We sell steering spares for a range of radio-controlled cars and need a metal gear servo that drops into the existing trays. It is sold on its own, with its horn packed loose in the box.

1. Volume: 50,000 a year.
2. Torque: 20 kg·cm (1.96 N·m) at the output for a few seconds, and 0.5 N·m steadily.
3. Movement: ±90°, with 60° in 0.16 s or less, unloaded. A wrong signal must never carry the shaft past 105°.
4. Free play at the shaft: 1.5° at most.
5. Tray: a pocket 41.5 × 20.5 mm, with a lead channel 10 mm wide and 6 mm deep at the output end. Tabs need 4.2 mm holes on 49 × 10 mm, open to the tab ends. Limits are 60 mm over the tabs, 31 mm below their underside and 23 mm above it, horn fitted.
6. Output: standard 25-tooth, 5.9 mm spline on the long centre line, 10.25 mm from the middle of the hole pattern. The horn takes ball studs in 2.4 mm holes, 15 and 20 mm from the axis.
7. Electrical: 6 V and at most 4 A from the receiver, with standard servo pulses. Three-wire lead of at least 250 mm, with a 2.54 mm pitch plug for 0.64 mm pins.
8. Mass: 75 g at most, with lead and horn.
9. Use: dry tracks, with dust and grit. Jammed wheels must not burn it out in 25 °C air.
10. Service: a damaged gear can be changed with a screwdriver.
11. Works cost: 10 dollars or less.
12. The maker produces small gearboxes. Its finest gear hob is module 0.3, and its moulds for plastic pieces open straight, without slides.

## Design

**What the numbers ask for**

1. **Load cases.** The rating is 1.96 N·m. I take it as 20 kg hung at 10 mm, which also puts 196 N sideways on the shaft. At the horn's inner hole it is 1.96 / 0.015 = 131 N. The steady case is 0.5 N·m.

2. **Motor and ratio.** A brushed 17 × 18 mm motor of 1.58 Ω runs at 17,600 rpm. The bridge, shunt and lead add about 0.14 Ω, so it stalls at 6 / 1.72 = 3.5 A and gives 11.2 mN·m. I allow 80% for the gears. Torque then needs a ratio of at least 1.96 / (0.0112 × 0.8) = 219. The speed target is 62.5 rpm and allows at most 17,600 / 62.5 = 282. I choose 231. A 16,000 rpm winding would then take 0.145 s over 60° and 0.015 s to start from rest, which leaves nothing for gear drag. A coreless motor would respond faster, but the cost aim rules it out.

**Fitting 231:1 into a 40 mm case**

3. **Upright motor.** The motor stands under the gear floor at the far end, with the potentiometer under the output. All shafts are parallel, so every gear is a hobbed spur gear. A motor lying down would need a crown or bevel gear, which the hobs can't cut, or a worm, which wastes power. The case leaves about 17.2 mm of width at the motor's front, which sets its 17 mm diameter.

4. **Four stages.** Three stages would need about 6:1 each. In the last stage, 43 teeth would split 6:37. With the same profile shift as now, the pinion's root would be 0.5 × (6 − 2.5 + 1.08) = 2.29 mm, leaving 0.13 mm of steel round a 2.03 mm bore. Four stages of 9:51, 12:48, 10:35 and 11:32 avoid that. Modules rise from 0.3, the finest hob, to 0.5 as the torque grows.

5. **Two axes, used twice.** With every gear on its own axis in one row, motor and output would stand 9 + 9 + 9 + 11 = 38 mm apart. With the motor's 8.5 mm radius and the output's 10 mm to the end wall, that exceeds the case. Instead, gears 1 and 3 share a centre pin and gear 2 runs directly above the motor. Motor and output are then 20 mm apart.

6. **The tower.** Gear 2's pin must stand where the motor pinion already is. A hollow tower on the gear floor covers that pinion and carries the pin on its roof. Gear 1 reaches in through a window, and gear 2 is a top hat that fits over the tower.

**Teeth, pins and bearings**

7. **Gear materials.** Tooth force at stall rises from about 0.06 / 0.00765 = 8 N on wheel 1 to 2.06 / 0.00819 = 252 N on the output wheel. Wheel 1 and the motor pinion are brass. Wheels 2 and 3, the output gear and all three compound pinions are 16MnCr5, case-hardened where they mesh. A phosphor bronze output gear would need no hardening and cost less. But even over its 5.3 mm face the flanks would see about 1,230 MPa at the rating, and bronze of 400 MPa yield dents from some 1.8 × 400 = 720 MPa.

8. **Joining wheel to pinion.** Each compound pinion's teeth are turned down at one end and pressed into a matching toothed hole. The teeth carry the torque, so the press can be as light as 0.015 mm.

9. **Pins.** The centre pin is 2 × 15.3 mm and the far pin 1.5 × 8.7 mm, both hardened. Brass bushes spread their load into the nylon. The far pin's foot sits directly in the tower.

10. **Output bearings.** Plain nylon bores would cost less. Hanging 20 kg at 10 mm puts 196 × 16.9 / 10.4 = 318 N on the upper one, or up to 390 N with the tooth force, and its wear would become steering play. Two 6 × 10 × 3 mm ball bearings carry the shaft, one above the wheel and one set into its underside. Their outer rings are pressed in and their inner rings slip on, so no press force passes through the balls.

**Knowing and limiting the angle**

11. **Feedback.** A 220° potentiometer covers the 190° between stops and costs less than a magnetic encoder. Its flatted shaft rises through the hollow lower bearing boss into a nylon key in the output gear. Crush ribs in the key take up the play.

12. **Stops.** A 2.5 mm steel pin across the output hub meets two buttresses in the top case at ±95°. At stall the contact carries about 2.06 / 0.00655 = 315 N.

**Case, lead and electronics**

13. **Case.** Three pieces of PA6-GF30 are clamped by four 2 × 30 mm screws. An aluminium case has about twice the density and would add some 14 g, taking my 66 g estimate to 80 g. It would also need machining, against the cost aim.

14. **Lead.** Three 22 AWG cores, about 300 mm long, leave through a rubber grommet at the bottom seam. Closing the case squeezes the grommet onto them as strain relief.

15. **Board.** It lies beside the motor's lower end, under the potentiometer, on two pegs. Three wires go to the potentiometer and two to the motor. The controller allows full current for 3 s, then 1 A. That leaves 1² × 1.58 = 1.6 W in the winding and about 0.59 N·m at the shaft. It also holds a reversal to the stall current.

**Making**

- Case pieces and horn: PA6-GF30 in two-plate moulds. All features draw along the shafts, including the tower's window, which a core forms through the floor.
- Drive key: moulded PA6. Grommet: moulded NBR.
- Wheels and pinions: turned and hobbed, with broached holes in the wheels. The compound pinions, wheel 3 and wheel 2's rim are case-hardened.
- Output gear: turned, milled for the spline, key slot and stop pin, then hobbed and case-hardened on its teeth. Bushes: turned brass.
- Board: two-layer FR4.
- Bought: motor, potentiometer, bearings, pins, screws, lead and plug.

**Assembly**

1. Press the pinions into their wheels, the motor pinion on its shaft, and the bushes and upper bearing into the cases. Press the stop pin, key and lower bearing into the output gear.
2. Fit motor and potentiometer from below. The motor's screws go in from above, the potentiometer's from below.
3. Bring gear 1 in over the side wall and lower it into the window. Drop the centre pin through it.
4. Add the far pin, gear 2, the output gear at neutral, then gear 3. Grease and fit the top case.
5. Solder the wires, press on the board, seat the grommet, fit the cover and drive the four screws. Start the horn screw in the shaft and pack the horn loose.

For service, the same four screws free the top case. The pins and gears lift out by hand.

**Check against the brief**

- Volume: the moulds and bar-fed gears suit 50,000 a year; cycle times are to be tested.
- Torque: the drive reaches 2.06 N·m by calculation, only 5% over the rating, with an allowed 80% and a cold winding. Some 14 °C of warming uses that up, so the warm torque must be worked out and measured, and the motor or ratio changed if it falls short. **Missed at the output bearings**, whose static safety I estimate at 0.56 for the upper and about 0.7 for the lower with 20 kg at 10 mm. Repeated full loads will dent them. Both bearings need static ratings that cover the load, at least 390 N above and 0.56 × 390 / 0.7 = 312 N below, and room for their larger size has to be worked out. Hardening may distort the output gear's spline and bearing seats; both must be measured after it. The centre pin's bending, estimated at 730 MPa, is also high and needs testing, as do the tooth flanks at 1,730 MPa.
- Steady 0.5 N·m: 0.59 N·m is available, with bearing safety about 1.9; heating to be tested.
- Speed: to be tested. At the motor's free speed 60° takes 0.131 s. Starting a 6 g armature of 5.85 mm radius, about 1 × 10⁻⁷ kg·m², takes 1 × 10⁻⁷ × 1,843 / 0.0112 = 0.0165 s. That leaves 0.16 − 0.131 − 0.0165 = 0.0125 s, into which the gear drag must fit. Travel: ±90° is met. The stops stand at ±95°, but that they hold the shaft within 105° isn't shown: the buttresses' stress at 315 N must be worked out and a full-speed hit tested.
- Free play: about 1° estimated; to be tested on moulded centres.
- Tray and size: met. The case is 40.7 × 20.0 mm, 54.5 mm over the tabs, with 27.8 mm below and 20.7 mm above. The tabs' 4.2 mm holes are on 49 × 10 mm, open to the ends. The grommet stands out 4.2 mm, inside the channel, but the lead must bend sharply beyond it, so a shorter boot has to be worked out.
- Horn holes and plug: met, with 2.4 mm holes at 15 and 20 mm, and sockets at 2.54 mm pitch for 0.64 mm pins. Spline: met in size and place, 10.25 mm from the middle of the hole pattern; its flanks are cut straight, so its fit in other horns is to be tested, as is the nylon horn's hold at full torque.
- Supply: 3.5 A at stall is within the 4 A. A reversal at speed would draw more, so the controller holds it to the stall current. That and the pulses are to be tested, since the controller's program has yet to run on a board. Lead: met, about 300 mm, but 3.5 A is all that its plug is rated for, so the contacts' heating at stall must be checked.
- Mass: met by calculation. The pieces add up to about 62 g and the lead adds some 4 g, which makes 66 g; to be weighed with the larger bearings and the motor plug in place.
- Dust: to be tested. The lips locate the cases but are no seal; if grit gets in, seals at the seams and shaft must be added.
- Jam: to be tested. I estimate 133 °C in the winding in 25 °C air. Copper that hot has 1.42 times its cold resistance, so 1 A makes 2.2 W, not 1.6 W; the estimate must cover that, or the 1 A limit come down. A long jam in much hotter air would overheat it.
- Service: met for the three compound gears and the output gear. Missed for the motor pinion, which is pressed on the motor and changed with it, by soldering. The motor's wires need a small plug, rated for the 3.5 A at stall, in place of the solder, and room for it has to be found under the cover.
- Cost: not costed; it must be worked out against the 10 dollars. The brushed motor, potentiometer and moulded case serve it; the hardened output gear, larger bearings and motor plug add to it.

The model that follows has neither the larger bearings, the motor plug nor the shorter boot. All three must be worked out, built in and tested before the servo is released.

design.py (build123d, millimetres) builds the pieces and their assembly, and ends with product, the parts list, where each made piece names the folder of its shop programs. Its other words: bodies: what moves as one, the first standing still; joins: how the copies of a body hold; joints: a tree, each at 0 in the pose drawn; couples: gears, screws, belts and cables; cables: drawn only; order: each copy with the way it comes from, and how far; show: about six seconds of the product at work; stands: false if it is held, hung or bolted down; mounted: what a wall, door or bench holds; beside: lies by the product; part_of: the larger machine; yearly: how many are made in a year; spec: the ratings, loads, sizes and flows of such a product; drives: what moves each axis; tools: tool points with their payload. Part 1 of 2:

FILE: design.py
"""Standard-size 20 kg-cm metal gear servo, as packed: on its side, lead wound round it, horn beside it."""
import math
from collections import namedtuple

from build123d import *

# Servo frame: X along the case toward the output, Y across it, Z up the shafts from the underside of the bottom cover.

# ---- Case
CASE_L, CASE_W, CORNER_R = 40.5, 19.8, 1.2  # at the top seam
BASE_L, BASE_W = 40.7, 20.0  # at the bottom seam
WALL, DRAFT = 1.2, 0.5
LOW_SEAM, TOP_SEAM, SEAM_BEVEL = 5.6, 26.8, 0.15
LIP_H, LIP_T, LIP_PLAY = 0.9, 0.85, 0.05  # locating lips at both seams; they seal nothing
TOP_LIP_GAP, LIP_RELIEF, LIP_LEAD = 24.6, (14.6, 8.4), 0.25  # the top lip is open between its ends, and low under the output wheel
LOW_LIPS = ((-15.6, -14.4), (-5.0, -1.2), (13.8, 15.6))  # 0.5 clear of the motor and the board
SCREW_X, SCREW_Y = 17.65, 7.3  # case screws
SCREW_D, SCREW_L, SCREW_HEAD_D, SCREW_HEAD_H = 2.0, 30, 3.4, 1.3
SCREW_SEAT, SCREW_HOLE, PILOT_D, COLUMN_R, PILOT_BOSS_R = 2.0, 2.2, 1.6, 2.0, 1.75
COVER_FLOOR, RELIEF_H, RELIEF_R = 1.3, 1.0, 1.95
SHOULDER, DECK, HIGH_DECK, DECK_W = 37.0, 39.0, 39.4, 18.5
RAMP_FOOT, RAMP_TOP, NOTCH_R = -16.8, -14.6, 3.0
PANEL_X, PANEL_W, PANEL_DEPTH = (-14.0, -3.0), 16.6, 0.2
GATE_X, GATE_D, GATE_DEPTH, GATE_PIP = -5.0, 2.2, 0.35, 0.7
RINGS = ((14.0, 40.1), (10.6, 40.6))  # stepped boss: diameter, top
TAB_L, TAB_W, TAB_Z, TAB_T = 54.5, 18.6, 27.8, 2.5
MOUNT_X, MOUNT_Y, MOUNT_D, MOUNT_SLOT = 49.0, 10.0, 4.2, 2.5  # standard servo mount, 49 x 10
RIB_T, RIB_H, TAB_ROOT = 1.0, 2.3, 0.4
EDGE_R, RAMP_R = 0.2, 1.2  # blends of the deck, the tabs and the horn

# ---- Gear train, 231:1, greased. A stage is a pinion and its wheel; tip is the blank's diameter, thinned each gear's share of the backlash
Gear = namedtuple("Gear", "teeth module shift tip thinned")
STAGE_1 = Gear(9, 0.3, 0.45, 3.47, 0.03), Gear(51, 0.3, -0.45, 15.6, 0.03)
STAGE_2 = Gear(12, 0.3, 0.4, 4.38, 0.02), Gear(48, 0.3, -0.4, 14.75, 0.02)  # 12 teeth leave a rim of 0.53 round the centre pin
STAGE_3 = Gear(10, 0.4, 0.4, 5.05, 0.01), Gear(35, 0.4, -0.4, 14.48, 0.02)
STAGE_4 = Gear(11, 0.5, 0.54, 7.0, 0.01), Gear(32, 0.5, 0, 16.85, 0.03)  # the pinion's shift spreads the centres, so the wheel keeps full teeth
PRESSURE_ANGLE, OUT_CENTRES, PIN_CENTRES = 20, 11, 9
OUT_X = CASE_L / 2 - 10
CENTRE_X = OUT_X - OUT_CENTRES
FAR_X = CENTRE_X - PIN_CENTRES
FLOOR_TOP, FLOOR_UNDER, MOTOR_SEAT, FLOOR_RIB_H = 24.1, 22.6, 21.6, 1.3  # gear floor
# Both pins float in their seats, so that the gears come out for service; the centre one bends with 730 MPa at 1.96 N m
CENTRE_PIN_D, CENTRE_PIN_L, FAR_PIN_D, FAR_PIN_L = 2.0, 15.3, 1.5, 8.7
RUNNING_PLAY = 0.03
SEAT_PLAY, PIN_PRESS, STUB_PRESS, KEY_PRESS = 0.01, 0.015, 0.015, 0.04
Bush = namedtuple("Bush", "d bore length")
CENTRE_BUSH, FAR_BUSH = Bush(4.0, CENTRE_PIN_D + SEAT_PLAY, 2.0), Bush(3.2, FAR_PIN_D + SEAT_PLAY, 1.8)
LOW_BUSH_Z, TOP_BUSH_Z, BUSH_PROUD = 22.45, 36.0, 0.15  # the gears' ends run on the bushes, clear of the nylon
BUSH_PRESS, BOSS_WALL, BUSH_CHAMFER = 0.035, 1.1, 0.2
TOWER_D, TOWER_BORE, WINDOW_X, WINDOW_TOP = 7.0, 4.85, 1.1, 28.0  # tower over the motor pinion
TOWER_ROOF, TOWER_TOP, SOCKET_D = 28.9, 30.4, 4.2
MOTOR_PINION_Z, MOTOR_PINION_L = 24.0, 2.0
# Each gear stands FILM over what carries it. The gears on each pin have 0.2 of end play, which leaves 0.25 of GEAR_GAP between overlapping wheels
FILM, GEAR_GAP = 0.05, 0.5
WHEEL_1_T, WHEEL_2_T, WHEEL_3_T, WHEEL_4_T = 1.0, 1.2, 2.4, 5.3
GEAR_1_Z = LOW_BUSH_Z + CENTRE_BUSH.length + FILM
GEAR_2_Z = GEAR_1_Z + WHEEL_1_T + GEAR_GAP
GEAR_3_Z = WHEEL_4_Z = GEAR_2_Z + WHEEL_2_T + GEAR_GAP
PINION_2_Z = TOWER_TOP + FILM
PINION_1_L, PINION_2_L, PINION_3_L = GEAR_3_Z - FILM - GEAR_1_Z, 5.4, WHEEL_4_T + GEAR_GAP + WHEEL_3_T
HAT_D, HAT_BORE, CROWN_T, HAT_CHAMFER = 9.8, 7.6, 2.0, 0.3  # top hat of gear 2
STUB_1, STUB_2, STUB_3, STUB_RELIEF = 3.9, 4.4, 6.1, 0.08  # stub teeth that key each pinion in its wheel, clear at their roots
BREAK = 0.1  # edge break on turned pieces

# ---- Output
# MR106ZZ, as in other servos of this class: static safety about 1.9 at the lasting torque, 0.56 with 20 kg at 10 mm
BEARING_BORE, BEARING_D, BEARING_W, RACE_D, RACE_RELIEF = 6.0, 10.0, 3.0, 7.1, 8.4
LOW_BEARING_Z, TOP_BEARING_Z, END_PLAY = 26.0, 36.4, 0.15
# The outer rings are pressed in first, in the gear and in the top case; both inner rings then slip on, so no press goes through the balls
BEARING_FIT, NYLON_FIT, RING_SLIP = 0.006, 0.02, 0.01
HUB_END = TOP_BEARING_Z - END_PLAY
COLLAR_D, RELIEF_DEPTH = 11.8, 0.4
SPLINE_D, SPLINE_ROOT, SPLINE_TEETH, SPLINE_Z, SPLINE_END = 5.9, 5.3, 25, 40.3, 44.4  # standard 25T servo spline
RUN_OUT_D, RUN_OUT_W = 5.2, 1.0  # groove under the spline for the cutters to run out in
SPLINE_CHAMFER = 0.3
HORN_THREAD, TAP_DRILL, TAP_DEPTH, TAP_DRILL_DEPTH = 3.0, 2.5, 6.0, 7.5
HORN_SCREW_L, HORN_SCREW_OUT = 6, 2.0  # only started, as packed; with the horn on it clamps 2.1 of nylon and engages 3.9
KEY_L, KEY_W, KEY_H = 6.0, 3.6, 2.8
KEY_SLOT, KEY_LEAD, CRUSH, CRUSH_R, CRUSH_PITCH = (1.5, 3.4), 0.5, 0.04, 0.25, 1.9  # the blade floats along the slot, between four crush ribs
KEY_Z = LOW_BEARING_Z + BEARING_W + RELIEF_DEPTH
STOP_D, STOP_L, STOP_TIP, STOP_Z = 2.5, 10, 7.8, 34.6  # cross pin in the hub
BUTTRESS_R, BUTTRESS_L, BUTTRESS_CORE = 5.3, 5.5, (-4.2, 6.9)  # what the cross pin stops on
TRAVEL, STOP_ANGLE, NO_LOAD_SPEED = 90, 95, 457

# ---- Motor, potentiometer, board and lead
MOTOR_D, MOTOR_L, MOTOR_BOSS, MOTOR_SHAFT, SHAFT_END = 17.0, 18.0, 4.8, 1.5, 26.2
MOTOR_SCREW_Y, MOTOR_SCREW_D, MOTOR_SCREW_L, MOTOR_SCREW_HEAD, MOTOR_TAG_Y = 5.5, 1.6, 4, 3.2, 5.5
MOTOR_SCREW_Z = FLOOR_TOP - 0.4
POT_D, POT_H, POT_PLATE, POT_BUSH, POT_SHAFT, BLADE_T = 12.0, 4.4, 1.0, 3.9, 3.0, 1.4
POT_EAR, POT_SCREW_L, POT_TAG_X, POT_TAG_PITCH, POT_TAG_L = (-5.4, 5.9), 6, -4.4, 2.4, 2.0
POT_Z, POT_ANGLE = FLOOR_UNDER - POT_H, 220
BOARD_X, BOARD_W, TONGUE_W, BOARD_T = (-0.45, 13.05, 17.4), 17.0, 14.4, 1.0
BOARD_Z, BOARD_PLAY = LOW_SEAM - BOARD_T, 0.15
LEDGE_X, POST_X, LEDGE_T, LEDGE_Y = (2.0, 11.25), (4.0, 9.3), 1.0, 7.6
PEG_Y, PEG_HOLE, PEG_D, PEG_TIP = -7.1, 1.1, 1.0, 0.7  # two of the ledges end in pegs, which locate the board and hold it until the cover is on
PEG_PRESS, PEG_RIB_R = 0.1, 0.28  # six crush ribs on each take up the scatter of moulding and drilling
LEAD_PADS = [(14.8, 2.1), (14.8, 0), (14.8, -2.1)]  # ground, supply, signal
POT_PADS = [(1.2, -5.5), (1.2, -3.9), (1.2, -2.3)]  # ground, wiper, 3.3 V
MOTOR_PADS = [(2.35, 6.1), (2.35, 3.9)]
LEAD_HOLE, WIRE_HOLE = 0.9, 0.7
# Slack in the potentiometer's wires, round the capacitor: point, pitch of the three, direction
POT_LOOP = [((2.0, -0.6, 9.4), 1.6, (0.3, 0.85, 0.4)), ((7.5, 4.6, 9.6), 1.2, (1, 0.1, -0.1)), ((13.8, 2.2, 12.7), 1.9, (0, -0.6, 0.8))]
CORE_D, CORE_PITCH = 1.35, 1.36
NECK_W, NECK_H, FLANGE, BOOT_END = 6.2, 4.0, 1.0, 24.5
NECK_SQUEEZE, CORE_SQUEEZE = 0.3, 0.2  # the closed case squeezes the grommet's wall by a sixth, and so grips the lead
LEAD_Z = LOW_SEAM + NECK_H / 2
PLUG_L, PLUG_W, PLUG_T, PLUG_PITCH = 14.0, 7.9, 2.6, 2.54  # JR-type servo plug
PLUG_GRIP_AT, PLUG_GRIP_PITCH, PLUG_GRIP_R = 2.6, 1.5, 0.3

# ---- Horn
HORN_W, HORN_SPAN, HORN_T = 12.0, 17.5, 3.0
HUB_D, HUB_TOP, PAD_W, PAD_TOP = 9.5, 7.7, 6.0, 5.5
LINK_HOLES, LINK_D = (15.0, 20.0), 2.4
SOCKET_DEPTH, SPLINE_GRIP = 3.6, 0.005  # the socket is thumb-tight, by this much a flank
HEAD_RECESS_D, HEAD_RECESS = 6.2, 2.0
EJECTOR_D, EJECTORS = 2.4, [(6.5, 3.8), (6.5, -3.8), (17.5, 4.4), (17.5, -4.4)]

# ---- Pose
AXIS_HEIGHT = BASE_W / 2
HORN_AT = (5.8, -67.0, 0)
PLUG_AT, PLUG_WAY = Vector(16.8, 14.0, 20.1), Vector(-0.74, 0.64, 0.22)
# The lead's middle core: (point, direction, roll of the ribbon) from the grommet, its height at each corner of the two turns, and its end toward the plug
LEAD_START = [((BOOT_END, 0, LEAD_Z), (1, 0, 0), 0), ((27.9, 0.5, 9.0), (0.7, 0.3, 0.65), 0), ((28.6, 3.9, 13.2), (-0.4, 0.7, 0.6), 55),
              ((23.7, 8.8, 15.0), (-0.85, 0.5, 0), 80), ((16.5, 11.3, 15.3), (-1, 0.05, 0), 90), ((0, 11.7, 14.9), (-1, 0, -0.04), 90)]
WRAP_CORNER, WRAP_R, WRAP_HEIGHTS = (17.3, 6.5), 4.8, (14.1, 14.1, 19.4, 20.3, 22.5, 22.4)
LEAD_END = [((16, -11.3, 24.1), (1, 0, 0), 90), ((24.4, -7.8, 23.8), (0.7, 0.7, -0.05), 90), ((28.4, 3.0, 22.0), (0, 1, -0.22), 90),
            ((25.4, 9.8, 20.1), (-0.85, 0.5, -0.2), 90)]

UP = (Align.CENTER, Align.CENTER, Align.MIN)
CORNERS = [(sx * SCREW_X, sy * SCREW_Y) for sx in (1, -1) for sy in (1, -1)]
POT_SCREWS = [(OUT_X + POT_EAR[0], side * POT_EAR[1]) for side in (1, -1)]
MOTOR_SCREWS = [(FAR_X, side * MOTOR_SCREW_Y) for side in (1, -1)]
PEGS = [(x, PEG_Y) for x in LEDGE_X]


def level(z):
    return Plane.XY.offset(z)


def under(z):
    """A level that looks down, for what hangs from it."""
    return Plane((0, 0, z), x_dir=(1, 0, 0), z_dir=(0, 0, -1))


def lean(height, angle=DRAFT):
    """How far a drafted wall moves over a height."""
    return height * math.tan(math.radians(angle))


def polar(r, degrees):
    return r * math.cos(math.radians(degrees)), r * math.sin(math.radians(degrees))


def case_outline(length, width, inset=0.0):
    with BuildSketch() as outline:
        RectangleRounded(length - 2 * inset, width - 2 * inset, max(CORNER_R - inset, 0.4))
    return outline.sketch


def corner_blocks(r, reach=3.0):
    """Four blocks that fill the case's corners, rounded about the screws."""
    with BuildSketch() as blocks:
        with Locations(*[(x + math.copysign(reach / 2, x), y + math.copysign(reach / 2, y)) for x, y in CORNERS]):
            RectangleRounded(2 * r + reach, 2 * r + reach, r)
    return blocks.sketch


def room_outline(length, width, inset, corner_r):
    """The inside of a case piece, between its corner blocks."""
    with BuildSketch() as inside:
        Rectangle(length - 2 * inset, width - 2 * inset)
        add(corner_blocks(corner_r), mode=Mode.SUBTRACT)
    return inside.sketch


def room(plane, depth, length, width, inset, corner_r, floor_r=WALL / 3):
    """The same room, drafted from its mouth and rounded at its floor."""
    with BuildPart() as hollow:
        for z in (0, depth):
            with BuildSketch(plane.offset(z)):
                add(room_outline(length, width, inset + lean(z), corner_r + lean(z)))
        loft(ruled=True)
        if floor_r:
            fillet(hollow.faces().sort_by(Axis(plane.origin, plane.z_dir))[-1].edges(), floor_r)
    return hollow.part


def deck_outline(left, inset=0.0):
    """The raised gear deck, round at the output end."""
    r = DECK_W / 2 - inset
    with BuildSketch() as deck:
        with BuildLine():
            Polyline((OUT_X, r), (left, r), (left, -r), (OUT_X, -r))
            ThreePointArc((OUT_X, -r), (OUT_X + r, 0), (OUT_X, r))
        make_face()
    return deck.sketch


def ratio(stage):
    return stage[1].teeth / stage[0].teeth


def root_d(gear):
    return gear.module * (gear.teeth - 2.5 + 2 * gear.shift)


def half_tooth(r, gear):
    """Half the angle that an involute tooth covers at radius r."""
    pressure, pitch_d = math.radians(PRESSURE_ANGLE), gear.module * gear.teeth
    at_r = math.acos(min(pitch_d / 2 * math.cos(pressure) / r, 1))
    thickness = gear.module * (math.pi / 2 + 2 * gear.shift * math.tan(pressure)) - gear.thinned
    return math.degrees(thickness / pitch_d + math.tan(pressure) - pressure - math.tan(at_r) + at_r)


def gear_outline(gear, root=None):
    """Spur teeth with round roots, the first on +X."""
    r_tip, r_root = gear.tip / 2, (root or root_d(gear)) / 2
    r_foot = r_root + gear.module / 4
    r_form = max(r_foot, gear.module * gear.teeth / 2 * math.cos(math.radians(PRESSURE_ANGLE)))
    flank = [(r, half_tooth(r, gear)) for r in (r_form, (r_form + r_tip) / 2, r_tip)]
    foot, pitch = flank[0][1], 360 / gear.teeth
    with BuildLine(mode=Mode.PRIVATE) as tooth:
        for side in (-1, 1):
            ThreePointArc(*[polar(r, side * half) for r, half in flank])
            if r_form > r_foot:
                Line(polar(r_foot, side * foot), polar(r_form, side * foot))
        ThreePointArc(*[polar(r_tip, side * flank[-1][1]) for side in (-1, 0, 1)])
        ThreePointArc(polar(r_foot, foot), polar(r_root, pitch / 2), polar(r_foot, pitch - foot))
    with BuildSketch() as outline:
        make_face([edge.rotate(Axis.Z, k * pitch) for k in range(gear.teeth) for edge in tooth.edges()])
    return outline.sketch


def stub_hole(gear, stub):
    """A wheel's toothed hole, tight on the tips and flanks of its pinion's stub teeth."""
    return gear_outline(gear._replace(tip=stub - STUB_PRESS, thinned=gear.thinned + STUB_PRESS / 2), root=root_d(gear) + STUB_RELIEF)


def spline_outline(grip=0.0):
    """25 teeth between 90 degree grooves; a groove lies on +X. With grip, the flanks lie so much further in."""
    r_tip, r_root = SPLINE_D / 2, SPLINE_ROOT / 2 - grip * math.sqrt(2)
    half = 45 - math.degrees(math.asin(r_root / r_tip / math.sqrt(2)))
    with BuildSketch() as spline:
        Polygon(*[polar(r, k * 360 / SPLINE_TEETH + a) for k in range(SPLINE_TEETH) for r, a in ((r_tip, -half), (r_root, 0), (r_tip, half))], align=None)
    return spline.sketch


def turned(*points):
    """Half section (radius, z) of a round piece."""
    with BuildSketch(Plane.XZ) as section:
        Polygon(*points, align=None)
    return section.sketch


# ---------------------------------------------------------------- Moulded pieces
def make_bottom_cover():
    inset, step, lip_y = WALL + 2 * LIP_PLAY, SCREW_SEAT + 1.0, BASE_W / 2 - WALL - 2 * LIP_PLAY - LIP_T / 2
    with BuildPart() as cover:
        with BuildSketch(under(LOW_SEAM)):
            add(case_outline(BASE_L, BASE_W))
        extrude(amount=LOW_SEAM, taper=2 * DRAFT)
        fillet(cover.faces().sort_by(Axis.Z)[0].edges(), 0.5)
        chamfer(cover.faces().sort_by(Axis.Z)[-1].edges(), SEAM_BEVEL)
        # Relieved corners
        with BuildSketch():
            add(corner_blocks(RELIEF_R))
        extrude(amount=RELIEF_H, mode=Mode.SUBTRACT)
        # Tray, stepped round the screw heads
        add(room(under(LOW_SEAM), LOW_SEAM - step, BASE_L, BASE_W, inset, COLUMN_R, floor_r=0), mode=Mode.SUBTRACT)
        add(room(under(step), step - COVER_FLOOR, BASE_L, BASE_W, inset + lean(LOW_SEAM - step), RELIEF_R + 0.95), mode=Mode.SUBTRACT)
        # Lips into the middle case, on pads of the side walls
        with BuildSketch(level(COVER_FLOOR)):
            for start, end in LOW_LIPS:
                with GridLocations(0, 2 * lip_y + 0.2, 1, 2), Locations(((start + end) / 2, 0)):
                    Rectangle(end - start + 0.25, LIP_T + 0.4)
        extrude(amount=LOW_SEAM - COVER_FLOOR, taper=DRAFT)
        with BuildSketch(level(LOW_SEAM)):
            for start, end in LOW_LIPS:
                with GridLocations(0, 2 * lip_y, 1, 2), Locations(((start + end) / 2, 0)):
                    Rectangle(end - start, LIP_T)
        extrude(amount=LIP_H)
        chamfer(cover.edges().group_by(Axis.Z)[-1], LIP_LEAD)
        # Posts under the board
        with BuildSketch(level(COVER_FLOOR)):
            with Locations(*[(x, side * (LEDGE_Y + 0.7)) for x in POST_X for side in (1, -1)]):
                Rectangle(LEDGE_T, 1.4)
        extrude(amount=BOARD_Z - BOARD_PLAY - COVER_FLOOR, taper=DRAFT)
        # Screw holes
        with Locations(*CORNERS):
            Cylinder(SCREW_HEAD_D / 2 + 0.1, SCREW_SEAT, align=UP, mode=Mode.SUBTRACT)
            Cylinder(SCREW_HOLE / 2, LOW_SEAM, align=UP, mode=Mode.SUBTRACT)
    return cover.part


def make_middle_case():
    height, inset = TOP_SEAM - LOW_SEAM, WALL + LIP_PLAY
    with BuildPart() as case:
        with BuildSketch(level(LOW_SEAM)):
            add(case_outline(BASE_L, BASE_W))
        extrude(amount=height, taper=DRAFT)
        chamfer(case.edges().filter_by(Plane.XY), SEAM_BEVEL)
        # Room for motor, potentiometer and board, between the screw columns
        add(room(level(LOW_SEAM), FLOOR_UNDER - LOW_SEAM, BASE_L, BASE_W, inset, COLUMN_R), mode=Mode.SUBTRACT)
        # Gear floor, and a lip into the top case round each end
        with BuildSketch(level(FLOOR_TOP)):
            add(room_outline(CASE_L, CASE_W, WALL + 0.1, COLUMN_R))
        extrude(amount=TOP_SEAM - FLOOR_TOP, mode=Mode.SUBTRACT)
        with BuildSketch(level(FLOOR_TOP)):
            add(room_outline(CASE_L, CASE_W, inset, PILOT_BOSS_R + 0.1))
            Rectangle(CASE_L - 2 * (inset + LIP_T), CASE_W - 2 * (inset + LIP_T), mode=Mode.SUBTRACT)
            Rectangle(TOP_LIP_GAP, CASE_W, mode=Mode.SUBTRACT)
        extrude(amount=TOP_SEAM + LIP_H - FLOOR_TOP)
        lip_edges = case.edges().group_by(Axis.Z)[-1].filter_by(GeomType.LINE)
        chamfer([e for e in lip_edges if abs(e.center().X) > CASE_L / 2 - inset - 0.01 or abs(e.center().Y) > CASE_W / 2 - inset - 0.01], LIP_LEAD)
        # The lip is lowered where the output wheel passes over it
        with BuildSketch(level(WHEEL_4_Z - GEAR_GAP)):
            Rectangle(LIP_RELIEF[0], CASE_W, align=(Align.MIN, Align.CENTER))
            Rectangle(CASE_L / 2, LIP_RELIEF[1], align=(Align.MIN, Align.CENTER))
        extrude(amount=LIP_H, mode=Mode.SUBTRACT)
        # Partition beside the motor, and ledges over the board
        with BuildSketch(under(FLOOR_UNDER)):
            with Locations((FAR_X + MOTOR_D / 2 + 0.7, 0)):
                Rectangle(WALL, CASE_W - WALL)
        extrude(amount=11, taper=DRAFT)
        with BuildSketch(under(FLOOR_UNDER)):
            with Locations(*[(x, -LEDGE_Y - 0.7) for x in LEDGE_X]):
                Rectangle(LEDGE_T + 0.2, 1.8)
            with Locations(*[(x, -y + 0.6) for x, y in PEGS]):
                Rectangle(PEG_HOLE + 0.45, 2.8)
        extrude(amount=FLOOR_UNDER - LOW_SEAM, taper=DRAFT)
        with Locations(*PEGS):
            add(board_peg())
        # Motor seat, and the boss for the centre pin's bush
        with BuildSketch(level(MOTOR_SEAT)):
            with Locations((FAR_X, 0)):
                Circle(TOWER_D / 2 + 0.9)
                SlotCenterToCenter(2 * MOTOR_SCREW_Y, 3.8, rotation=90)
            with Locations((CENTRE_X, 0)):
                Circle(CENTRE_BUSH.d / 2 + BOSS_WALL)
        extrude(amount=FLOOR_UNDER - MOTOR_SEAT)
        with Locations((CENTRE_X, 0, LOW_BUSH_Z)):
            Cylinder((CENTRE_BUSH.d - BUSH_PRESS) / 2, CENTRE_BUSH.length, align=UP, mode=Mode.SUBTRACT)
        # Tower over the motor pinion: gear 1 reaches through its window, and its roof holds the far pin
        with Locations((FAR_X, 0, FLOOR_TOP)):
            Cone(TOWER_D / 2, TOWER_D / 2 - lean(TOWER_ROOF - FLOOR_TOP, 1), TOWER_ROOF - FLOOR_TOP, align=UP)
        with Locations((FAR_X, 0, TOWER_ROOF)):
            Cylinder(SOCKET_D / 2, TOWER_TOP - TOWER_ROOF, align=UP)
            Cylinder(FAR_PIN_D / 2, TOWER_TOP - TOWER_ROOF, align=UP, mode=Mode.SUBTRACT)
        with Locations((FAR_X, 0, MOTOR_SEAT)):
            Cone(TOWER_BORE / 2, TOWER_BORE / 2 - lean(WINDOW_TOP - MOTOR_SEAT), WINDOW_TOP - MOTOR_SEAT, align=UP, mode=Mode.SUBTRACT)
        add(tower_window(), mode=Mode.SUBTRACT)
        # Hollow boss for the lower bearing, ribbed to the walls; its shoulder is cut back to clear gear 1
        with BuildSketch(level(FLOOR_TOP)):
            with Locations((OUT_X, 0)):
                Circle(RACE_D / 2)
            with Locations((OUT_X - BEARING_BORE / 2 - 1.01, 0)):
                Rectangle(2, RACE_D, mode=Mode.SUBTRACT)
        extrude(amount=LOW_BEARING_Z - FLOOR_TOP)
        with BuildSketch(level(FLOOR_TOP)):
            with Locations((OUT_X, 0)):
                Rectangle(RIB_T, CASE_W - WALL)
                Rectangle(CASE_L / 2 - OUT_X - WALL, RIB_T, align=(Align.MIN, Align.CENTER))
        extrude(amount=FLOOR_RIB_H, taper=DRAFT)
        with Locations((OUT_X, 0, LOW_BEARING_Z)):
            Cylinder((BEARING_BORE - RING_SLIP) / 2, BEARING_W, align=UP)
        chamfer(case.edges().filter_by(GeomType.CIRCLE).filter_by_position(Axis.Z, TOWER_ROOF + 0.1, TOWER_TOP - 0.1), 0.2)
        with Locations((OUT_X, 0, FLOOR_UNDER)):
            pilot_r, pilot_l = POT_BUSH / 2 + 0.025, LOW_BEARING_Z + BEARING_W - FLOOR_UNDER
            Cone(pilot_r, pilot_r - lean(pilot_l), pilot_l, align=UP, mode=Mode.SUBTRACT)
            Cone(pilot_r + 0.3, pilot_r - 0.1, 0.4, align=UP, mode=Mode.SUBTRACT)
        # Bosses for the potentiometer's screws
        with BuildSketch(under(FLOOR_UNDER)):
            with Locations(*[(x, y + math.copysign(2.2, y)) for x, y in POT_SCREWS]):
                Rectangle(LEDGE_T, 1.8)
        extrude(amount=POT_H, taper=DRAFT)
        with Locations(*[(x, y, POT_Z) for x, y in POT_SCREWS]):
            Cone(1.8, 1.8 + lean(POT_H), POT_H, align=UP)
        with Locations(*[(x, y, POT_Z) for x, y in POT_SCREWS]):
            Cylinder(PILOT_D / 2, FLOOR_TOP - POT_Z, align=UP, mode=Mode.SUBTRACT)
        # Holes for the motor's screws, and for the case screws, cored from both ends
        with Locations(*[(x, y, MOTOR_SEAT) for x, y in MOTOR_SCREWS]):
            Cylinder(MOTOR_SCREW_D / 2 + 0.1, FLOOR_TOP - MOTOR_SEAT, align=UP, mode=Mode.SUBTRACT)
        with Locations(*[(x, y, MOTOR_SCREW_Z) for x, y in MOTOR_SCREWS]):
            Cylinder(MOTOR_SCREW_HEAD / 2 + 0.1, FLOOR_TOP - MOTOR_SCREW_Z, align=UP, mode=Mode.SUBTRACT)
        waist, mouth = SCREW_HOLE / 2 - 0.025, SCREW_HOLE / 2 - 0.025 + lean(height / 2)
        with Locations(*[(x, y, LOW_SEAM) for x, y in CORNERS]):
            Cone(mouth, waist, height / 2, align=UP, mode=Mode.SUBTRACT)
        with Locations(*[(x, y, LOW_SEAM + height / 2) for x, y in CORNERS]):
            Cone(waist, mouth, height / 2, align=UP, mode=Mode.SUBTRACT)
        add(lead_notch(), mode=Mode.SUBTRACT)
    return case.part


def board_peg():
    """A pointed peg through the board, with six crush ribs."""
    r = (PEG_HOLE + PEG_PRESS) / 2
    with BuildPart() as peg:
        with BuildSketch(under(LOW_SEAM)):
            Circle(PEG_D / 2)
            with PolarLocations(r - PEG_RIB_R, 6, start_angle=90):
                Circle(PEG_RIB_R)
        extrude(amount=BOARD_T + PEG_TIP)
        revolve(turned((r + 0.1, BOARD_Z + 0.2), (PEG_D / 4, BOARD_Z - PEG_TIP), (PEG_HOLE, BOARD_Z - PEG_TIP)), Axis.Z, mode=Mode.SUBTRACT)
    return peg.part


def tower_window():
    """The side of the tower that is open toward gear 1, from below the floor to the roof."""
    with BuildPart() as window:
        with Locations((FAR_X, 0, MOTOR_SEAT)):
            Cone(TOWER_D / 2 + 0.3, TOWER_D / 2 + 0.05, WINDOW_TOP - MOTOR_SEAT, align=UP)
        split(bisect_by=Plane((FAR_X + WINDOW_X, 0, WINDOW_TOP), z_dir=(1, 0, -lean(1))))
    return window.part


def lead_notch():
    """The grommet's notch in the end wall."""
    with BuildPart() as notch:
        with BuildSketch(level(LOW_SEAM)):
            with Locations((BASE_L / 2, 0)):
                Rectangle(5, NECK_W + 0.05)
        extrude(amount=NECK_H, taper=2 * DRAFT)
    return notch.part


def make_top_case():
    ceiling, deck_ceiling = SHOULDER - WALL, DECK - PANEL_DEPTH - WALL
    with BuildPart() as case:
        with BuildSketch(level(TOP_SEAM)):
            add(case_outline(CASE_L, CASE_W))
        extrude(amount=TAB_Z - TOP_SEAM)
        with BuildSketch(level(TAB_Z)):
            add(case_outline(CASE_L, CASE_W))
        extrude(amount=SHOULDER - TAB_Z, taper=DRAFT)
        fillet(case.faces().sort_by(Axis.Z)[-1].edges(), 0.35)
        chamfer(case.faces().sort_by(Axis.Z)[0].edges(), SEAM_BEVEL)
        # Gear deck: a ramp at the far end, a step with a round notch over the centre pin
        with BuildPart() as deck:
            with BuildSketch(level(SHOULDER)):
                add(deck_outline(RAMP_FOOT - 1))
            extrude(amount=HIGH_DECK - SHOULDER, taper=2)
            split(bisect_by=Plane((RAMP_FOOT, 0, SHOULDER), z_dir=(DECK - SHOULDER, 0, RAMP_FOOT - RAMP_TOP)))
            with BuildSketch(level(DECK)):
                with Locations((CENTRE_X, 0)):
                    Rectangle(CASE_L / 2, CASE_W, align=(Align.MAX, Align.CENTER))
                    Circle(NOTCH_R)
            extrude(amount=HIGH_DECK - DECK, mode=Mode.SUBTRACT)
            fillet(deck.edges().filter_by_position(Axis.Z, DECK, DECK).sort_by(Axis.X)[0], RAMP_R)
            rim = [e for e in deck.edges() if e.center().Z > SHOULDER + 0.5 and e.length > 0.6 and (abs(e.center().Y) > DECK_W / 2 - 0.3 or e.center().X > OUT_X)]
            fillet([e for e in rim if abs((e % 0.5).Z) < 0.9], EDGE_R)
        # Blend at the ramp's foot
        slope = math.degrees(math.atan2(DECK - SHOULDER, RAMP_TOP - RAMP_FOOT))
        reach = lean(RAMP_R, slope / 2)
        with BuildSketch(Plane.XZ):
            with Locations((RAMP_FOOT, SHOULDER)):
                Polygon((-reach, 0), (-reach, -EDGE_R), (reach, -EDGE_R), polar(reach, slope), align=None)
                with Locations((-reach, RAMP_R)):
                    Circle(RAMP_R, mode=Mode.SUBTRACT)
        extrude(amount=DECK_W / 2 - EDGE_R - 0.05, both=True)
        with BuildSketch(level(DECK)):
            with Locations((sum(PANEL_X) / 2, 0)):
                RectangleRounded(PANEL_X[1] - PANEL_X[0], PANEL_W, 0.4)
        extrude(amount=-PANEL_DEPTH, mode=Mode.SUBTRACT)
        with Locations((GATE_X, 0, DECK - PANEL_DEPTH - GATE_DEPTH)):
            Cone(GATE_D / 2 - 0.25, GATE_D / 2, GATE_DEPTH, align=UP, mode=Mode.SUBTRACT)
            Cone(GATE_PIP / 2, GATE_PIP / 2 - 0.05, GATE_DEPTH - 0.1, align=UP)
        # Stepped boss
        for d, top in RINGS:
            with Locations((OUT_X, 0, HIGH_DECK)):
                Cylinder(d / 2, top - HIGH_DECK, align=UP)
            fillet(case.edges().sort_by(Axis.Z)[-1], 0.25)
        # Mounting tabs, each with two open slots and a rib
        with BuildPart() as tabs:
            with BuildSketch(level(TAB_Z)):
                RectangleRounded(TAB_L, TAB_W, 0.3)
            extrude(amount=TAB_T)
            fillet(tabs.faces().sort_by(Axis.Z)[-1].edges(), EDGE_R)
            with BuildSketch(level(TAB_Z)):
                with GridLocations(MOUNT_X, MOUNT_Y, 2, 2):
                    Circle(MOUNT_D / 2)
                with GridLocations(TAB_L, MOUNT_Y, 2, 2):
                    Rectangle(TAB_L - MOUNT_X, MOUNT_SLOT)
            extrude(amount=TAB_T, mode=Mode.SUBTRACT)
        root, tab_top = CASE_L / 2 - 0.2, TAB_Z + TAB_T
        with BuildPart() as ribs:
            with BuildSketch(Plane.XZ):
                tip = TAB_L / 2 - 0.4
                Polygon((-tip, TAB_Z + 1), (tip, TAB_Z + 1), (tip, tab_top - 0.02), (root, tab_top + RIB_H), (-root, tab_top + RIB_H), (-tip, tab_top - 0.02), align=None)
            extrude(amount=RIB_T / 2, both=True)
            fillet([e for e in ribs.edges() if 0.1 < abs((e % 0.5).Z) < 0.9], RIB_T / 3)
        with BuildSketch(Plane.XZ):
            Polygon((-root - 0.2 - TAB_ROOT, tab_top), (root + 0.2 + TAB_ROOT, tab_top), (root, tab_top + 0.2 + TAB_ROOT), (-root, tab_top + 0.2 + TAB_ROOT), align=None)
        extrude(amount=CASE_W / 2 - CORNER_R - 0.1, both=True)
        # Gear room, between the screw bosses and up into the deck
        add(room(level(TOP_SEAM), ceiling - TOP_SEAM, CASE_L, CASE_W, WALL, PILOT_BOSS_R), mode=Mode.SUBTRACT)
        with BuildPart(mode=Mode.SUBTRACT):
            with BuildSketch(level(ceiling)):
                add(deck_outline(RAMP_FOOT + 1.2, WALL))
            extrude(amount=deck_ceiling - ceiling, taper=2)
            split(bisect_by=Plane((RAMP_FOOT + 1.3, 0, ceiling), z_dir=(DECK - SHOULDER, 0, RAMP_FOOT - RAMP_TOP)))
        # Two cored buttresses for the stop pin, grown from the side walls round gear 3
        stop_foot = WHEEL_4_Z + WHEEL_4_T + GEAR_GAP
        with BuildSketch(under(deck_ceiling)):
            with Locations(Location((OUT_X, 0), STOP_ANGLE)), Locations((BUTTRESS_R, STOP_D / 2)):
                Rectangle(DECK_W / 2 - BUTTRESS_R, BUTTRESS_L, align=Align.MIN)
            Rectangle(CASE_L, CASE_W - 1.6 * WALL, mode=Mode.INTERSECT)
            with Locations((CENTRE_X, 0)):
                Circle(STAGE_3[1].tip / 2 + GEAR_GAP, mode=Mode.SUBTRACT)
            mirror(about=Plane.XZ)
        extrude(amount=deck_ceiling - stop_foot, taper=DRAFT)
        with Locations(*[(OUT_X + BUTTRESS_CORE[0], side * BUTTRESS_CORE[1], stop_foot) for side in (1, -1)]):
            Cone(0.75, 0.7, deck_ceiling - stop_foot, align=UP, mode=Mode.SUBTRACT)
        # Bosses and seats for the pin bushes
        for x, bush in ((CENTRE_X, CENTRE_BUSH), (FAR_X, FAR_BUSH)):
            with Locations((x, 0, TOP_BUSH_Z + BUSH_PROUD)):
                Cylinder(bush.d / 2 + BOSS_WALL, deck_ceiling - TOP_BUSH_Z - BUSH_PROUD, align=UP)
                Cylinder((bush.d - BUSH_PRESS) / 2, bush.length - BUSH_PROUD, align=UP, mode=Mode.SUBTRACT)
        # Seat of the upper bearing, and the hole for the spline
        with Locations((OUT_X, 0, TOP_BEARING_Z)):
            Cylinder(BEARING_D / 2 + WALL, deck_ceiling - TOP_BEARING_Z, align=UP)
        r, top = (BEARING_D - NYLON_FIT) / 2, TOP_BEARING_Z + BEARING_W
        seat = turned((0, TOP_BEARING_Z), (r + 0.3, TOP_BEARING_Z), (r, TOP_BEARING_Z + 0.3), (r, top), (RACE_RELIEF / 2, top), (RACE_RELIEF / 2, top + 0.25),
                      (SPLINE_D / 2 + 0.2, top + 0.25), (SPLINE_D / 2 + 0.2, RINGS[-1][1]), (0, RINGS[-1][1]))
        with Locations((OUT_X, 0)):
            add(revolve(seat, Axis.Z, mode=Mode.PRIVATE), mode=Mode.SUBTRACT)
        # Pilot holes for the case screws
        with Locations(*[(x, y, TOP_SEAM) for x, y in CORNERS]):
            Cone(PILOT_D / 2 + 0.03, PILOT_D / 2 - 0.05, ceiling - TOP_SEAM - 0.3, align=UP, mode=Mode.SUBTRACT)
            Cone(SCREW_D / 2, PILOT_D / 2, 0.4, align=UP, mode=Mode.SUBTRACT)
    return case.part


def make_horn():
    with BuildPart() as horn:
        with BuildSketch():
            with Locations((HORN_SPAN / 2, 0)):
                SlotCenterToCenter(HORN_SPAN, HORN_W)
        extrude(amount=HORN_T, taper=2 * DRAFT)
        fillet(horn.faces().sort_by(Axis.Z)[-1].edges(), 0.3)
        # Hub and link pad
        with BuildSketch(level(HORN_T)):
            Circle(HUB_D / 2 + lean(HUB_TOP - HORN_T, 1))
        extrude(amount=HUB_TOP - HORN_T, taper=1)
        fillet(horn.faces().sort_by(Axis.Z)[-1].edges(), EDGE_R)
        fillet([e for e in horn.edges().filter_by(GeomType.CIRCLE).filter_by_position(Axis.Z, HORN_T, HORN_T) if e.radius < HUB_D / 2 + 0.2], 0.5)
        with BuildSketch(level(HORN_T - 0.5)):
            with Locations((sum(LINK_HOLES) / 2, 0)):
                SlotCenterToCenter(LINK_HOLES[1] - LINK_HOLES[0], PAD_W)
        extrude(amount=PAD_TOP - HORN_T + 0.5, taper=1)
        fillet(horn.edges().filter_by_position(Axis.Z, PAD_TOP - 0.01, PAD_TOP + 0.01).filter_by(Plane.XY), EDGE_R)
        with Locations(*[(x, 0) for x in LINK_HOLES]):
            Cylinder(LINK_D / 2, PAD_TOP, align=UP, mode=Mode.SUBTRACT)
        # Socket for the standard 25T spline, with its lead-in
        with BuildSketch(level(HUB_TOP)):
            add(spline_outline(SPLINE_GRIP))
        extrude(amount=-SOCKET_DEPTH, mode=Mode.SUBTRACT)
        with Locations((0, 0, HUB_TOP - 0.3)):
            Cone(SPLINE_ROOT / 2, SPLINE_D / 2 + 0.05, 0.3, align=UP, mode=Mode.SUBTRACT)
        Cylinder(HORN_THREAD / 2 + 0.1, HUB_TOP, align=UP, mode=Mode.SUBTRACT)
        Cylinder(HEAD_RECESS_D / 2, HEAD_RECESS, align=UP, mode=Mode.SUBTRACT)
        # Ejector marks
        with Locations(*[(x, y, HORN_T - 0.1) for x, y in EJECTORS]):
            Cylinder(EJECTOR_D / 2, 0.1, align=UP, mode=Mode.SUBTRACT)
    return horn.part


def make_drive_key():
    slot_w, slot_l = KEY_SLOT
    with BuildPart() as key:
        with BuildSketch():
            SlotOverall(KEY_L + KEY_PRESS, KEY_W + KEY_PRESS, rotation=90)
            Rectangle(slot_w, slot_l, mode=Mode.SUBTRACT)
            with GridLocations(BLADE_T - CRUSH + 2 * CRUSH_R, CRUSH_PITCH, 2, 2):
                Circle(CRUSH_R)
        extrude(amount=KEY_H)
        chamfer(key.faces().sort_by(Axis.Z)[-1].outer_wire().edges(), 0.3)
        # Funnel that turns the blade into line
        with BuildSketch():
            Rectangle(slot_w + 0.8, slot_l + 0.4)
        with BuildSketch(level(KEY_LEAD)):
            Rectangle(slot_w - 0.2, slot_l - 0.1)
        loft(ruled=True, mode=Mode.SUBTRACT)
    return key.part


def ribbon_slot():
    with BuildSketch() as slot:
        SlotCenterToCenter(2 * CORE_PITCH, CORE_D - CORE_SQUEEZE)
    return slot.sketch


def make_grommet():
    """Unsqueezed, along Z from its inner face: flange, neck, flange and boot, round a slot for the ribbon."""
    neck_l = WALL + 0.1
    with BuildPart() as grommet:
        with BuildSketch():
            RectangleRounded(NECK_W + 1.2, NECK_H + 1.2, 0.6)
        extrude(amount=2 * FLANGE + neck_l)
        with BuildSketch(level(FLANGE)):
            Rectangle(2 * NECK_W, 2 * NECK_H)
            RectangleRounded(NECK_W + NECK_SQUEEZE, NECK_H + NECK_SQUEEZE, 0.3, mode=Mode.SUBTRACT)
        extrude(amount=neck_l, mode=Mode.SUBTRACT)
        with BuildSketch(level(2 * FLANGE + neck_l)):
            RectangleRounded(NECK_W + 0.4, NECK_H + 0.2, 1.2)
        extrude(amount=BOOT_END - BASE_L / 2 - FLANGE, taper=5)
        with BuildSketch():
            add(ribbon_slot())
        extrude(amount=BOOT_END, mode=Mode.SUBTRACT)
    return grommet.part


# ---------------------------------------------------------------- Gears and bushes
def make_output_gear():
    wheel_top, journal_top, seat_top = WHEEL_4_Z + WHEEL_4_T, SPLINE_Z - RUN_OUT_W, LOW_BEARING_Z + BEARING_W
    journal_r, seat_r = (BEARING_BORE - RING_SLIP) / 2, (BEARING_D - BEARING_FIT) / 2
    with BuildPart() as gear:
        with BuildSketch(level(WHEEL_4_Z)):
            add(gear_outline(STAGE_4[1]))
        extrude(amount=WHEEL_4_T)
        # Collar, hub, journal with its lead-in, and the spline's run-out groove
        revolve(turned((0, LOW_BEARING_Z), (COLLAR_D / 2, LOW_BEARING_Z), (COLLAR_D / 2, wheel_top), (RACE_D / 2, wheel_top), (RACE_D / 2, HUB_END), (journal_r, HUB_END),
                       (journal_r, journal_top - 0.2), (SPLINE_D / 2, journal_top), (RUN_OUT_D / 2, journal_top), (RUN_OUT_D / 2, SPLINE_Z), (0, SPLINE_Z)), Axis.Z)
        # Spline, with its end chamfered
        with BuildSketch(level(SPLINE_Z)):
            add(spline_outline())
        extrude(amount=SPLINE_END - SPLINE_Z)
        revolve(turned((SPLINE_D / 2 - SPLINE_CHAMFER, SPLINE_END), (SPLINE_D / 2 + 1, SPLINE_END - SPLINE_CHAMFER - 1), (SPLINE_D / 2 + 1, SPLINE_END)), Axis.Z, mode=Mode.SUBTRACT)
        # M3 for the horn screw
        point = TAP_DRILL / 2 * math.tan(math.radians(20))
        revolve(turned((0, SPLINE_END - TAP_DRILL_DEPTH - point), (TAP_DRILL / 2, SPLINE_END - TAP_DRILL_DEPTH), (TAP_DRILL / 2, SPLINE_END - TAP_DEPTH), (HORN_THREAD / 2, SPLINE_END - TAP_DEPTH),
                       (HORN_THREAD / 2, SPLINE_END), (0, SPLINE_END)), Axis.Z, mode=Mode.SUBTRACT)
        # Seat of the lower bearing, and the slot for the drive key
        revolve(turned((0, LOW_BEARING_Z), (seat_r + 0.3, LOW_BEARING_Z), (seat_r, LOW_BEARING_Z + 0.3), (seat_r, seat_top), (RACE_RELIEF / 2, seat_top), (RACE_RELIEF / 2, KEY_Z), (0, KEY_Z)),
                Axis.Z, mode=Mode.SUBTRACT)
        with BuildSketch(level(KEY_Z)):
            SlotOverall(KEY_L, KEY_W, rotation=90)
        extrude(amount=KEY_H, mode=Mode.SUBTRACT)
        # Cross hole for the stop pin
        with Locations((0, 0, STOP_Z)):
            Cylinder((STOP_D - PIN_PRESS) / 2, RACE_D + 1, rotation=(0, 90, 0), mode=Mode.SUBTRACT)
    return gear.part


def pin_bore(d, length):
    """A reamed bore with a lead-in at each end."""
    r = d / 2
    with BuildPart() as bore:
        revolve(turned((0, 0), (r + BREAK, 0), (r, BREAK), (r, length - BREAK), (r + BREAK, length), (0, length)), Axis.Z)
    return bore.part


def pinion(stage, length, bore, stub=0.0, stub_l=0.0):
    """A pinion with a through bore; from z = 0 its teeth are turned down to stubs, over stub_l."""
    with BuildPart() as gear:
        with BuildSketch():
            add(gear_outline(stage[0]))
        extrude(amount=length)
        add(pin_bore(bore, length), mode=Mode.SUBTRACT)
        if stub:
            revolve(turned((stub / 2 - BREAK, 0), (stub, 0), (stub, stub_l), (stub / 2, stub_l), (stub / 2, BREAK)), Axis.Z, mode=Mode.SUBTRACT)
    return gear.part


def wheel(stage, thickness, next_stage, stub):
    with BuildPart() as gear:
        with BuildSketch():
            add(gear_outline(stage[1]))
            add(stub_hole(next_stage[0], stub), mode=Mode.SUBTRACT)
        extrude(amount=thickness)
    return gear.part


def make_motor_pinion():
    return pinion(STAGE_1, MOTOR_PINION_L, MOTOR_SHAFT - PIN_PRESS)


def make_pinion_1():
    return pinion(STAGE_2, PINION_1_L, CENTRE_PIN_D + RUNNING_PLAY, STUB_1, WHEEL_1_T)


def make_pinion_2():
    return pinion(STAGE_3, PINION_2_L, FAR_PIN_D + RUNNING_PLAY, STUB_2, CROWN_T)


def make_pinion_3():
    return pinion(STAGE_4, PINION_3_L, CENTRE_PIN_D + RUNNING_PLAY, STUB_3, WHEEL_3_T)


def make_wheel_1():
    return wheel(STAGE_1, WHEEL_1_T, STAGE_2, STUB_1)


def make_wheel_2():  # a top hat that covers the tower
    inside = PINION_2_Z - GEAR_2_Z
    with BuildPart() as gear:
        with BuildSketch():
            add(gear_outline(STAGE_2[1]))
        extrude(amount=WHEEL_2_T)
        Cylinder(HAT_D / 2, inside + CROWN_T, align=UP)
        chamfer(gear.edges().sort_by(Axis.Z)[-1], HAT_CHAMFER)
        Cylinder(HAT_BORE / 2, inside, align=UP, mode=Mode.SUBTRACT)
        with BuildSketch(level(inside)):
            add(stub_hole(STAGE_3[0], STUB_2))
        extrude(amount=CROWN_T, mode=Mode.SUBTRACT)
    return gear.part


def make_wheel_3():
    return wheel(STAGE_3, WHEEL_3_T, STAGE_4, STUB_3)


def knurled_bush(size):
    with BuildPart() as bush:
        Cylinder(size.d / 2, size.length, align=UP)
        chamfer(bush.edges().sort_by(Axis.Z)[0], BUSH_CHAMFER)
        add(pin_bore(size.bore, size.length), mode=Mode.SUBTRACT)
    return bush.part


def make_pin_bush():
    return knurled_bush(CENTRE_BUSH)


def make_far_bush():
    return knurled_bush(FAR_BUSH)


# ---------------------------------------------------------------- Board
def board_outline():
    with BuildSketch() as board:
        with Locations((BOARD_X[0], 0)):
            Rectangle(BOARD_X[1] - BOARD_X[0], BOARD_W, align=(Align.MIN, Align.CENTER))
            Rectangle(BOARD_X[2] - BOARD_X[0], TONGUE_W, align=(Align.MIN, Align.CENTER))
        fillet(board.vertices().group_by(Axis.X)[1].sort_by(Axis.Y)[1:3], 1.0)
        with Locations(*CORNERS):
            Circle(COLUMN_R + 0.4, mode=Mode.SUBTRACT)
    return board.sketch


def make_board():
    with BuildPart() as board:
        with BuildSketch():
            add(board_outline())
            with Locations(*LEAD_PADS):
                Circle(LEAD_HOLE / 2, mode=Mode.SUBTRACT)
            with Locations(*POT_PADS, *MOTOR_PADS):
                Circle(WIRE_HOLE / 2, mode=Mode.SUBTRACT)
            with Locations(*PEGS):
                Circle(PEG_HOLE / 2, mode=Mode.SUBTRACT)
        extrude(amount=BOARD_T)
    return board.part


# ---------------------------------------------------------------- Bought pieces
def make_motor_can():  # front face on z = 0
    r, rear = MOTOR_D / 2, -MOTOR_L
    bore = MOTOR_SHAFT / 2 + 0.015
    with BuildPart() as can:
        # Can with its two bearings, magnets and end cap
        revolve(turned((bore, 1.2), (MOTOR_BOSS / 2, 1.2), (MOTOR_BOSS / 2, 0), (r - 0.5, 0), (r, -0.5), (r, rear + 0.3), (r - 0.3, rear), (MOTOR_BOSS / 2, rear), (MOTOR_BOSS / 2, rear - 1.2), (bore, rear - 1.2),
                       (bore, rear + 1.5), (r - 0.6, rear + 1.5), (r - 0.6, rear + 4.5), (r - 2.4, rear + 4.5), (r - 2.4, -3), (r - 0.6, -3), (r - 0.6, -2), (bore, -2)), Axis.Z)
        with Locations((0, MOTOR_SCREW_Y, -2), (0, -MOTOR_SCREW_Y, -2)):
            Cylinder(MOTOR_SCREW_D / 2, 2, align=UP, mode=Mode.SUBTRACT)
        with Locations((0, MOTOR_TAG_Y, rear - 2), (0, -MOTOR_TAG_Y, rear - 2)):
            Box(0.4, 1.6, 2, align=UP)
    return can.part

def make_motor_rotor():
    r = MOTOR_D / 2 - 2.65
    with BuildPart() as rotor:
        with Locations((0, 0, -MOTOR_L - 1)):
            Cylinder(MOTOR_SHAFT / 2, MOTOR_L + 1 + SHAFT_END - MOTOR_SEAT, align=UP)
        chamfer(rotor.edges().sort_by(Axis.Z)[-1], 0.15)
        # Three-pole armature, commutator and thrust collar
        with BuildSketch(level(-MOTOR_L + 5)):
            Circle(r)
            with PolarLocations(r, 3):
                Rectangle(5, 1.4, mode=Mode.SUBTRACT)
        extrude(amount=MOTOR_L - 8.5)
        with Locations((0, 0, -MOTOR_L + 1.55)):
            Cylinder(1.6, MOTOR_L - 3.6, align=UP)
    return rotor.part


def make_pot_body():  # mounting face on z = 0
    bore = POT_SHAFT / 2 + 0.02
    ears = [(POT_EAR[0], side * POT_EAR[1]) for side in (1, -1)]
    with BuildPart() as body:
        revolve(turned((bore, 2.5), (POT_BUSH / 2 - 0.2, 2.5), (POT_BUSH / 2, 2.2), (POT_BUSH / 2, 0), (POT_D / 2, 0), (POT_D / 2, -POT_H), (POT_D / 2 - 0.6, -POT_H), (POT_D / 2 - 0.6, -1), (bore, -1)), Axis.Z)
        # Track plate with two ears and three tags
        with BuildSketch(level(-POT_H)):
            Circle(POT_D / 2 + 0.1)
            for ear in ears:
                SlotCenterPoint((ear[0] / 2, ear[1] / 2), ear, 3.8)
            with Locations(*ears):
                Circle(SCREW_HOLE / 2, mode=Mode.SUBTRACT)
        extrude(amount=-POT_PLATE)
        with Locations(*[(POT_TAG_X, k * POT_TAG_PITCH, -POT_H - POT_PLATE - POT_TAG_L) for k in (-1, 0, 1)]):
            Box(0.4, 1.2, POT_TAG_L, align=UP)
    return body.part


def make_pot_rotor():
    blade_z = KEY_Z - FLOOR_UNDER - 0.3
    with BuildPart() as rotor:
        with Locations((0, 0, -POT_H + 0.05)):
            Cylinder(POT_SHAFT / 2, POT_H + blade_z + KEY_H - 0.05, align=UP)
        with Locations((0, 0, -3)):
            Cylinder(POT_D / 2 - 1.2, 1.95, align=UP)
        with Locations(*[(side * (BLADE_T + POT_SHAFT) / 2, 0, blade_z) for side in (1, -1)]):
            Box(POT_SHAFT, POT_SHAFT, KEY_H, align=UP, mode=Mode.SUBTRACT)
        chamfer(rotor.faces().sort_by(Axis.Z)[-1].edges(), 0.3)
    return rotor.part


def make_bearing_inner():
    r, R = BEARING_BORE / 2, RACE_D / 2
    with BuildPart() as ring:
        revolve(turned((r + 0.15, 0), (R, 0), (R, BEARING_W), (r + 0.15, BEARING_W), (r, BEARING_W - 0.15), (r, 0.15)), Axis.Z)
    return ring.part


def make_bearing_outer():  # with its balls and shields
    r, land, R, w = RACE_D / 2 + 0.02, RACE_RELIEF / 2 + 0.2, BEARING_D / 2, BEARING_W
    with BuildPart() as ring:
        revolve(turned((r, 0.2), (land, 0.2), (land, 0), (R - 0.15, 0), (R, 0.15), (R, w - 0.15), (R - 0.15, w), (land, w), (land, w - 0.2), (r, w - 0.2)), Axis.Z)
    return ring.part


def dowel(d, length):
    with BuildPart() as pin:
        Cylinder(d / 2, length, align=UP)
        chamfer(pin.edges().filter_by(GeomType.CIRCLE), 0.1 * d)
    return pin.part


def make_centre_pin():
    return dowel(CENTRE_PIN_D, CENTRE_PIN_L)


def make_far_pin():
    return dowel(FAR_PIN_D, FAR_PIN_L)


def make_stop_pin():
    return dowel(STOP_D, STOP_L)


def pan_screw(d, length, head_d, head_h, point=0.12):
    """Cross-recess pan head screw; point is the length of its tip, in diameters."""
    r, R = d / 2, head_d / 2
    with BuildPart() as screw:
        with BuildSketch(Plane.XZ):
            with BuildLine():
                Polyline((0, head_h), (0, -length), (max(r - point * d, 0.2), -length), (r, point * d - length), (r, 0), (R, 0), (R, 0.42 * head_h))
                RadiusArc((R, 0.42 * head_h), (0.55 * R, head_h), -0.62 * R)
                Line((0.55 * R, head_h), (0, head_h))
            make_face()
        revolve(axis=Axis.Z)
        with BuildPart(mode=Mode.SUBTRACT):
            with BuildSketch(level(head_h)):
                Rectangle(head_d, 0.22 * d)
                Rectangle(0.22 * d, head_d)
                RegularPolygon(0.34 * d, 4)
            extrude(amount=-head_h)
            with Locations((0, 0, 0.3 * head_h)):
                Cone(0.15 * d, 0.53 * d, 0.7 * head_h, align=UP, mode=Mode.INTERSECT)
    return screw.part


def make_horn_screw():
    return pan_screw(HORN_THREAD, HORN_SCREW_L, 5.3, 2.0)


def make_case_screw():
    return pan_screw(SCREW_D, SCREW_L, SCREW_HEAD_D, SCREW_HEAD_H)


def make_motor_screw():
    return pan_screw(MOTOR_SCREW_D, MOTOR_SCREW_L, MOTOR_SCREW_HEAD, 1.3)


def make_pot_screw():
    return pan_screw(SCREW_D, POT_SCREW_L, 3.8, 1.66, point=0.8)


def make_plug_housing():
    """The lead enters at z = 0; the three sockets open at the far end, and the latches lie on +Y."""
    ways = [(k * PLUG_PITCH, 0) for k in (-1, 0, 1)]
    with BuildPart() as housing:
        Box(PLUG_W, PLUG_T, PLUG_L, align=UP)
        chamfer(housing.edges().filter_by(Axis.Z).group_by(Axis.Y)[0], 0.4)
        with Locations(*ways):
            Box(1.8, 1.7, PLUG_L - 0.8, align=UP, mode=Mode.SUBTRACT)
        with BuildSketch(under(PLUG_L)):
            with Locations(*ways):
                Rectangle(1.6, 1.6)
        extrude(amount=0.8, taper=20, mode=Mode.SUBTRACT)
        # A window round each latch finger
        with BuildSketch(Plane.XZ.offset(-PLUG_T / 2)):
            with Locations(*[(x, PLUG_L - 6.5) for x, _ in ways]):
                Rectangle(1.8, 6)
            with Locations(*[(x, PLUG_L - 7.3) for x, _ in ways]):
                Rectangle(1.2, 4.4, mode=Mode.SUBTRACT)
            with Locations(*[(side * PLUG_PITCH / 2, PLUG_L - 8.5) for side in (1, -1)]):
                Rectangle(1.0, 2)
        extrude(amount=PLUG_T / 2, mode=Mode.SUBTRACT)
        # Finger grips on the narrow sides
        with BuildSketch(Plane.XZ.offset(-PLUG_T / 2)):
            with Locations((0, PLUG_GRIP_AT)), GridLocations(PLUG_W, PLUG_GRIP_PITCH, 2, 3):
                Circle(PLUG_GRIP_R)
        extrude(amount=PLUG_T - 0.4)
    return housing.part


def make_plug_contact():
    with BuildPart() as contact:
        Box(1.78, 1.68, 4, align=UP)
        Cylinder(CORE_D / 2 + 0.02, 4, align=UP, mode=Mode.SUBTRACT)
        with Locations((0, 0, 4)):
            Box(1.4, 1.4, 7.2, align=UP)
        with Locations((0, 0, 5.2)):
            Box(0.7, 0.7, 6, align=UP, mode=Mode.SUBTRACT)
    return contact.part


# ---------------------------------------------------------------- Placing
LIE = Location((0, 0, AXIS_HEIGHT), (90, 0, 0))  # the servo on its side, spline toward -Y
PLUG = LIE * Location(Plane(PLUG_AT, x_dir=PLUG_WAY.cross(Vector(0, 0, 1)).cross(PLUG_WAY), z_dir=PLUG_WAY))
GROMMET_X = BASE_L / 2 - WALL - 0.1 - FLANGE
GROMMET = LIE * Location(Plane((GROMMET_X, 0, LEAD_Z), x_dir=(0, 1, 0), z_dir=(1, 0, 0)))


def at(x, y, z, turn=0.0, flip=False):
    """A place in the servo frame."""
    return LIE * Pos(x, y, z) * Rot(0, 0, turn) * Rot(180 * flip, 0, 0)


def spot(x, y, z):
    return list(at(x, y, z).position)


def way(x, y, z):
    return [x, -z, y]


def meshed(wheel_turn, toward, stage):
    """The turn of a pinion that meshes with its wheel; toward is the way from the wheel to the pinion."""
    return toward + 180 + 180 / stage[0].teeth + (toward - wheel_turn) * ratio(stage)


TURN_3 = meshed(0, 180, STAGE_4)
TURN_2 = meshed(TURN_3, 180, STAGE_3)
TURN_1 = meshed(TURN_2, 0, STAGE_2)
TURN_MOTOR = meshed(TURN_1, 180, STAGE_1)
GEAR_3_TOP = GEAR_3_Z + PINION_3_L
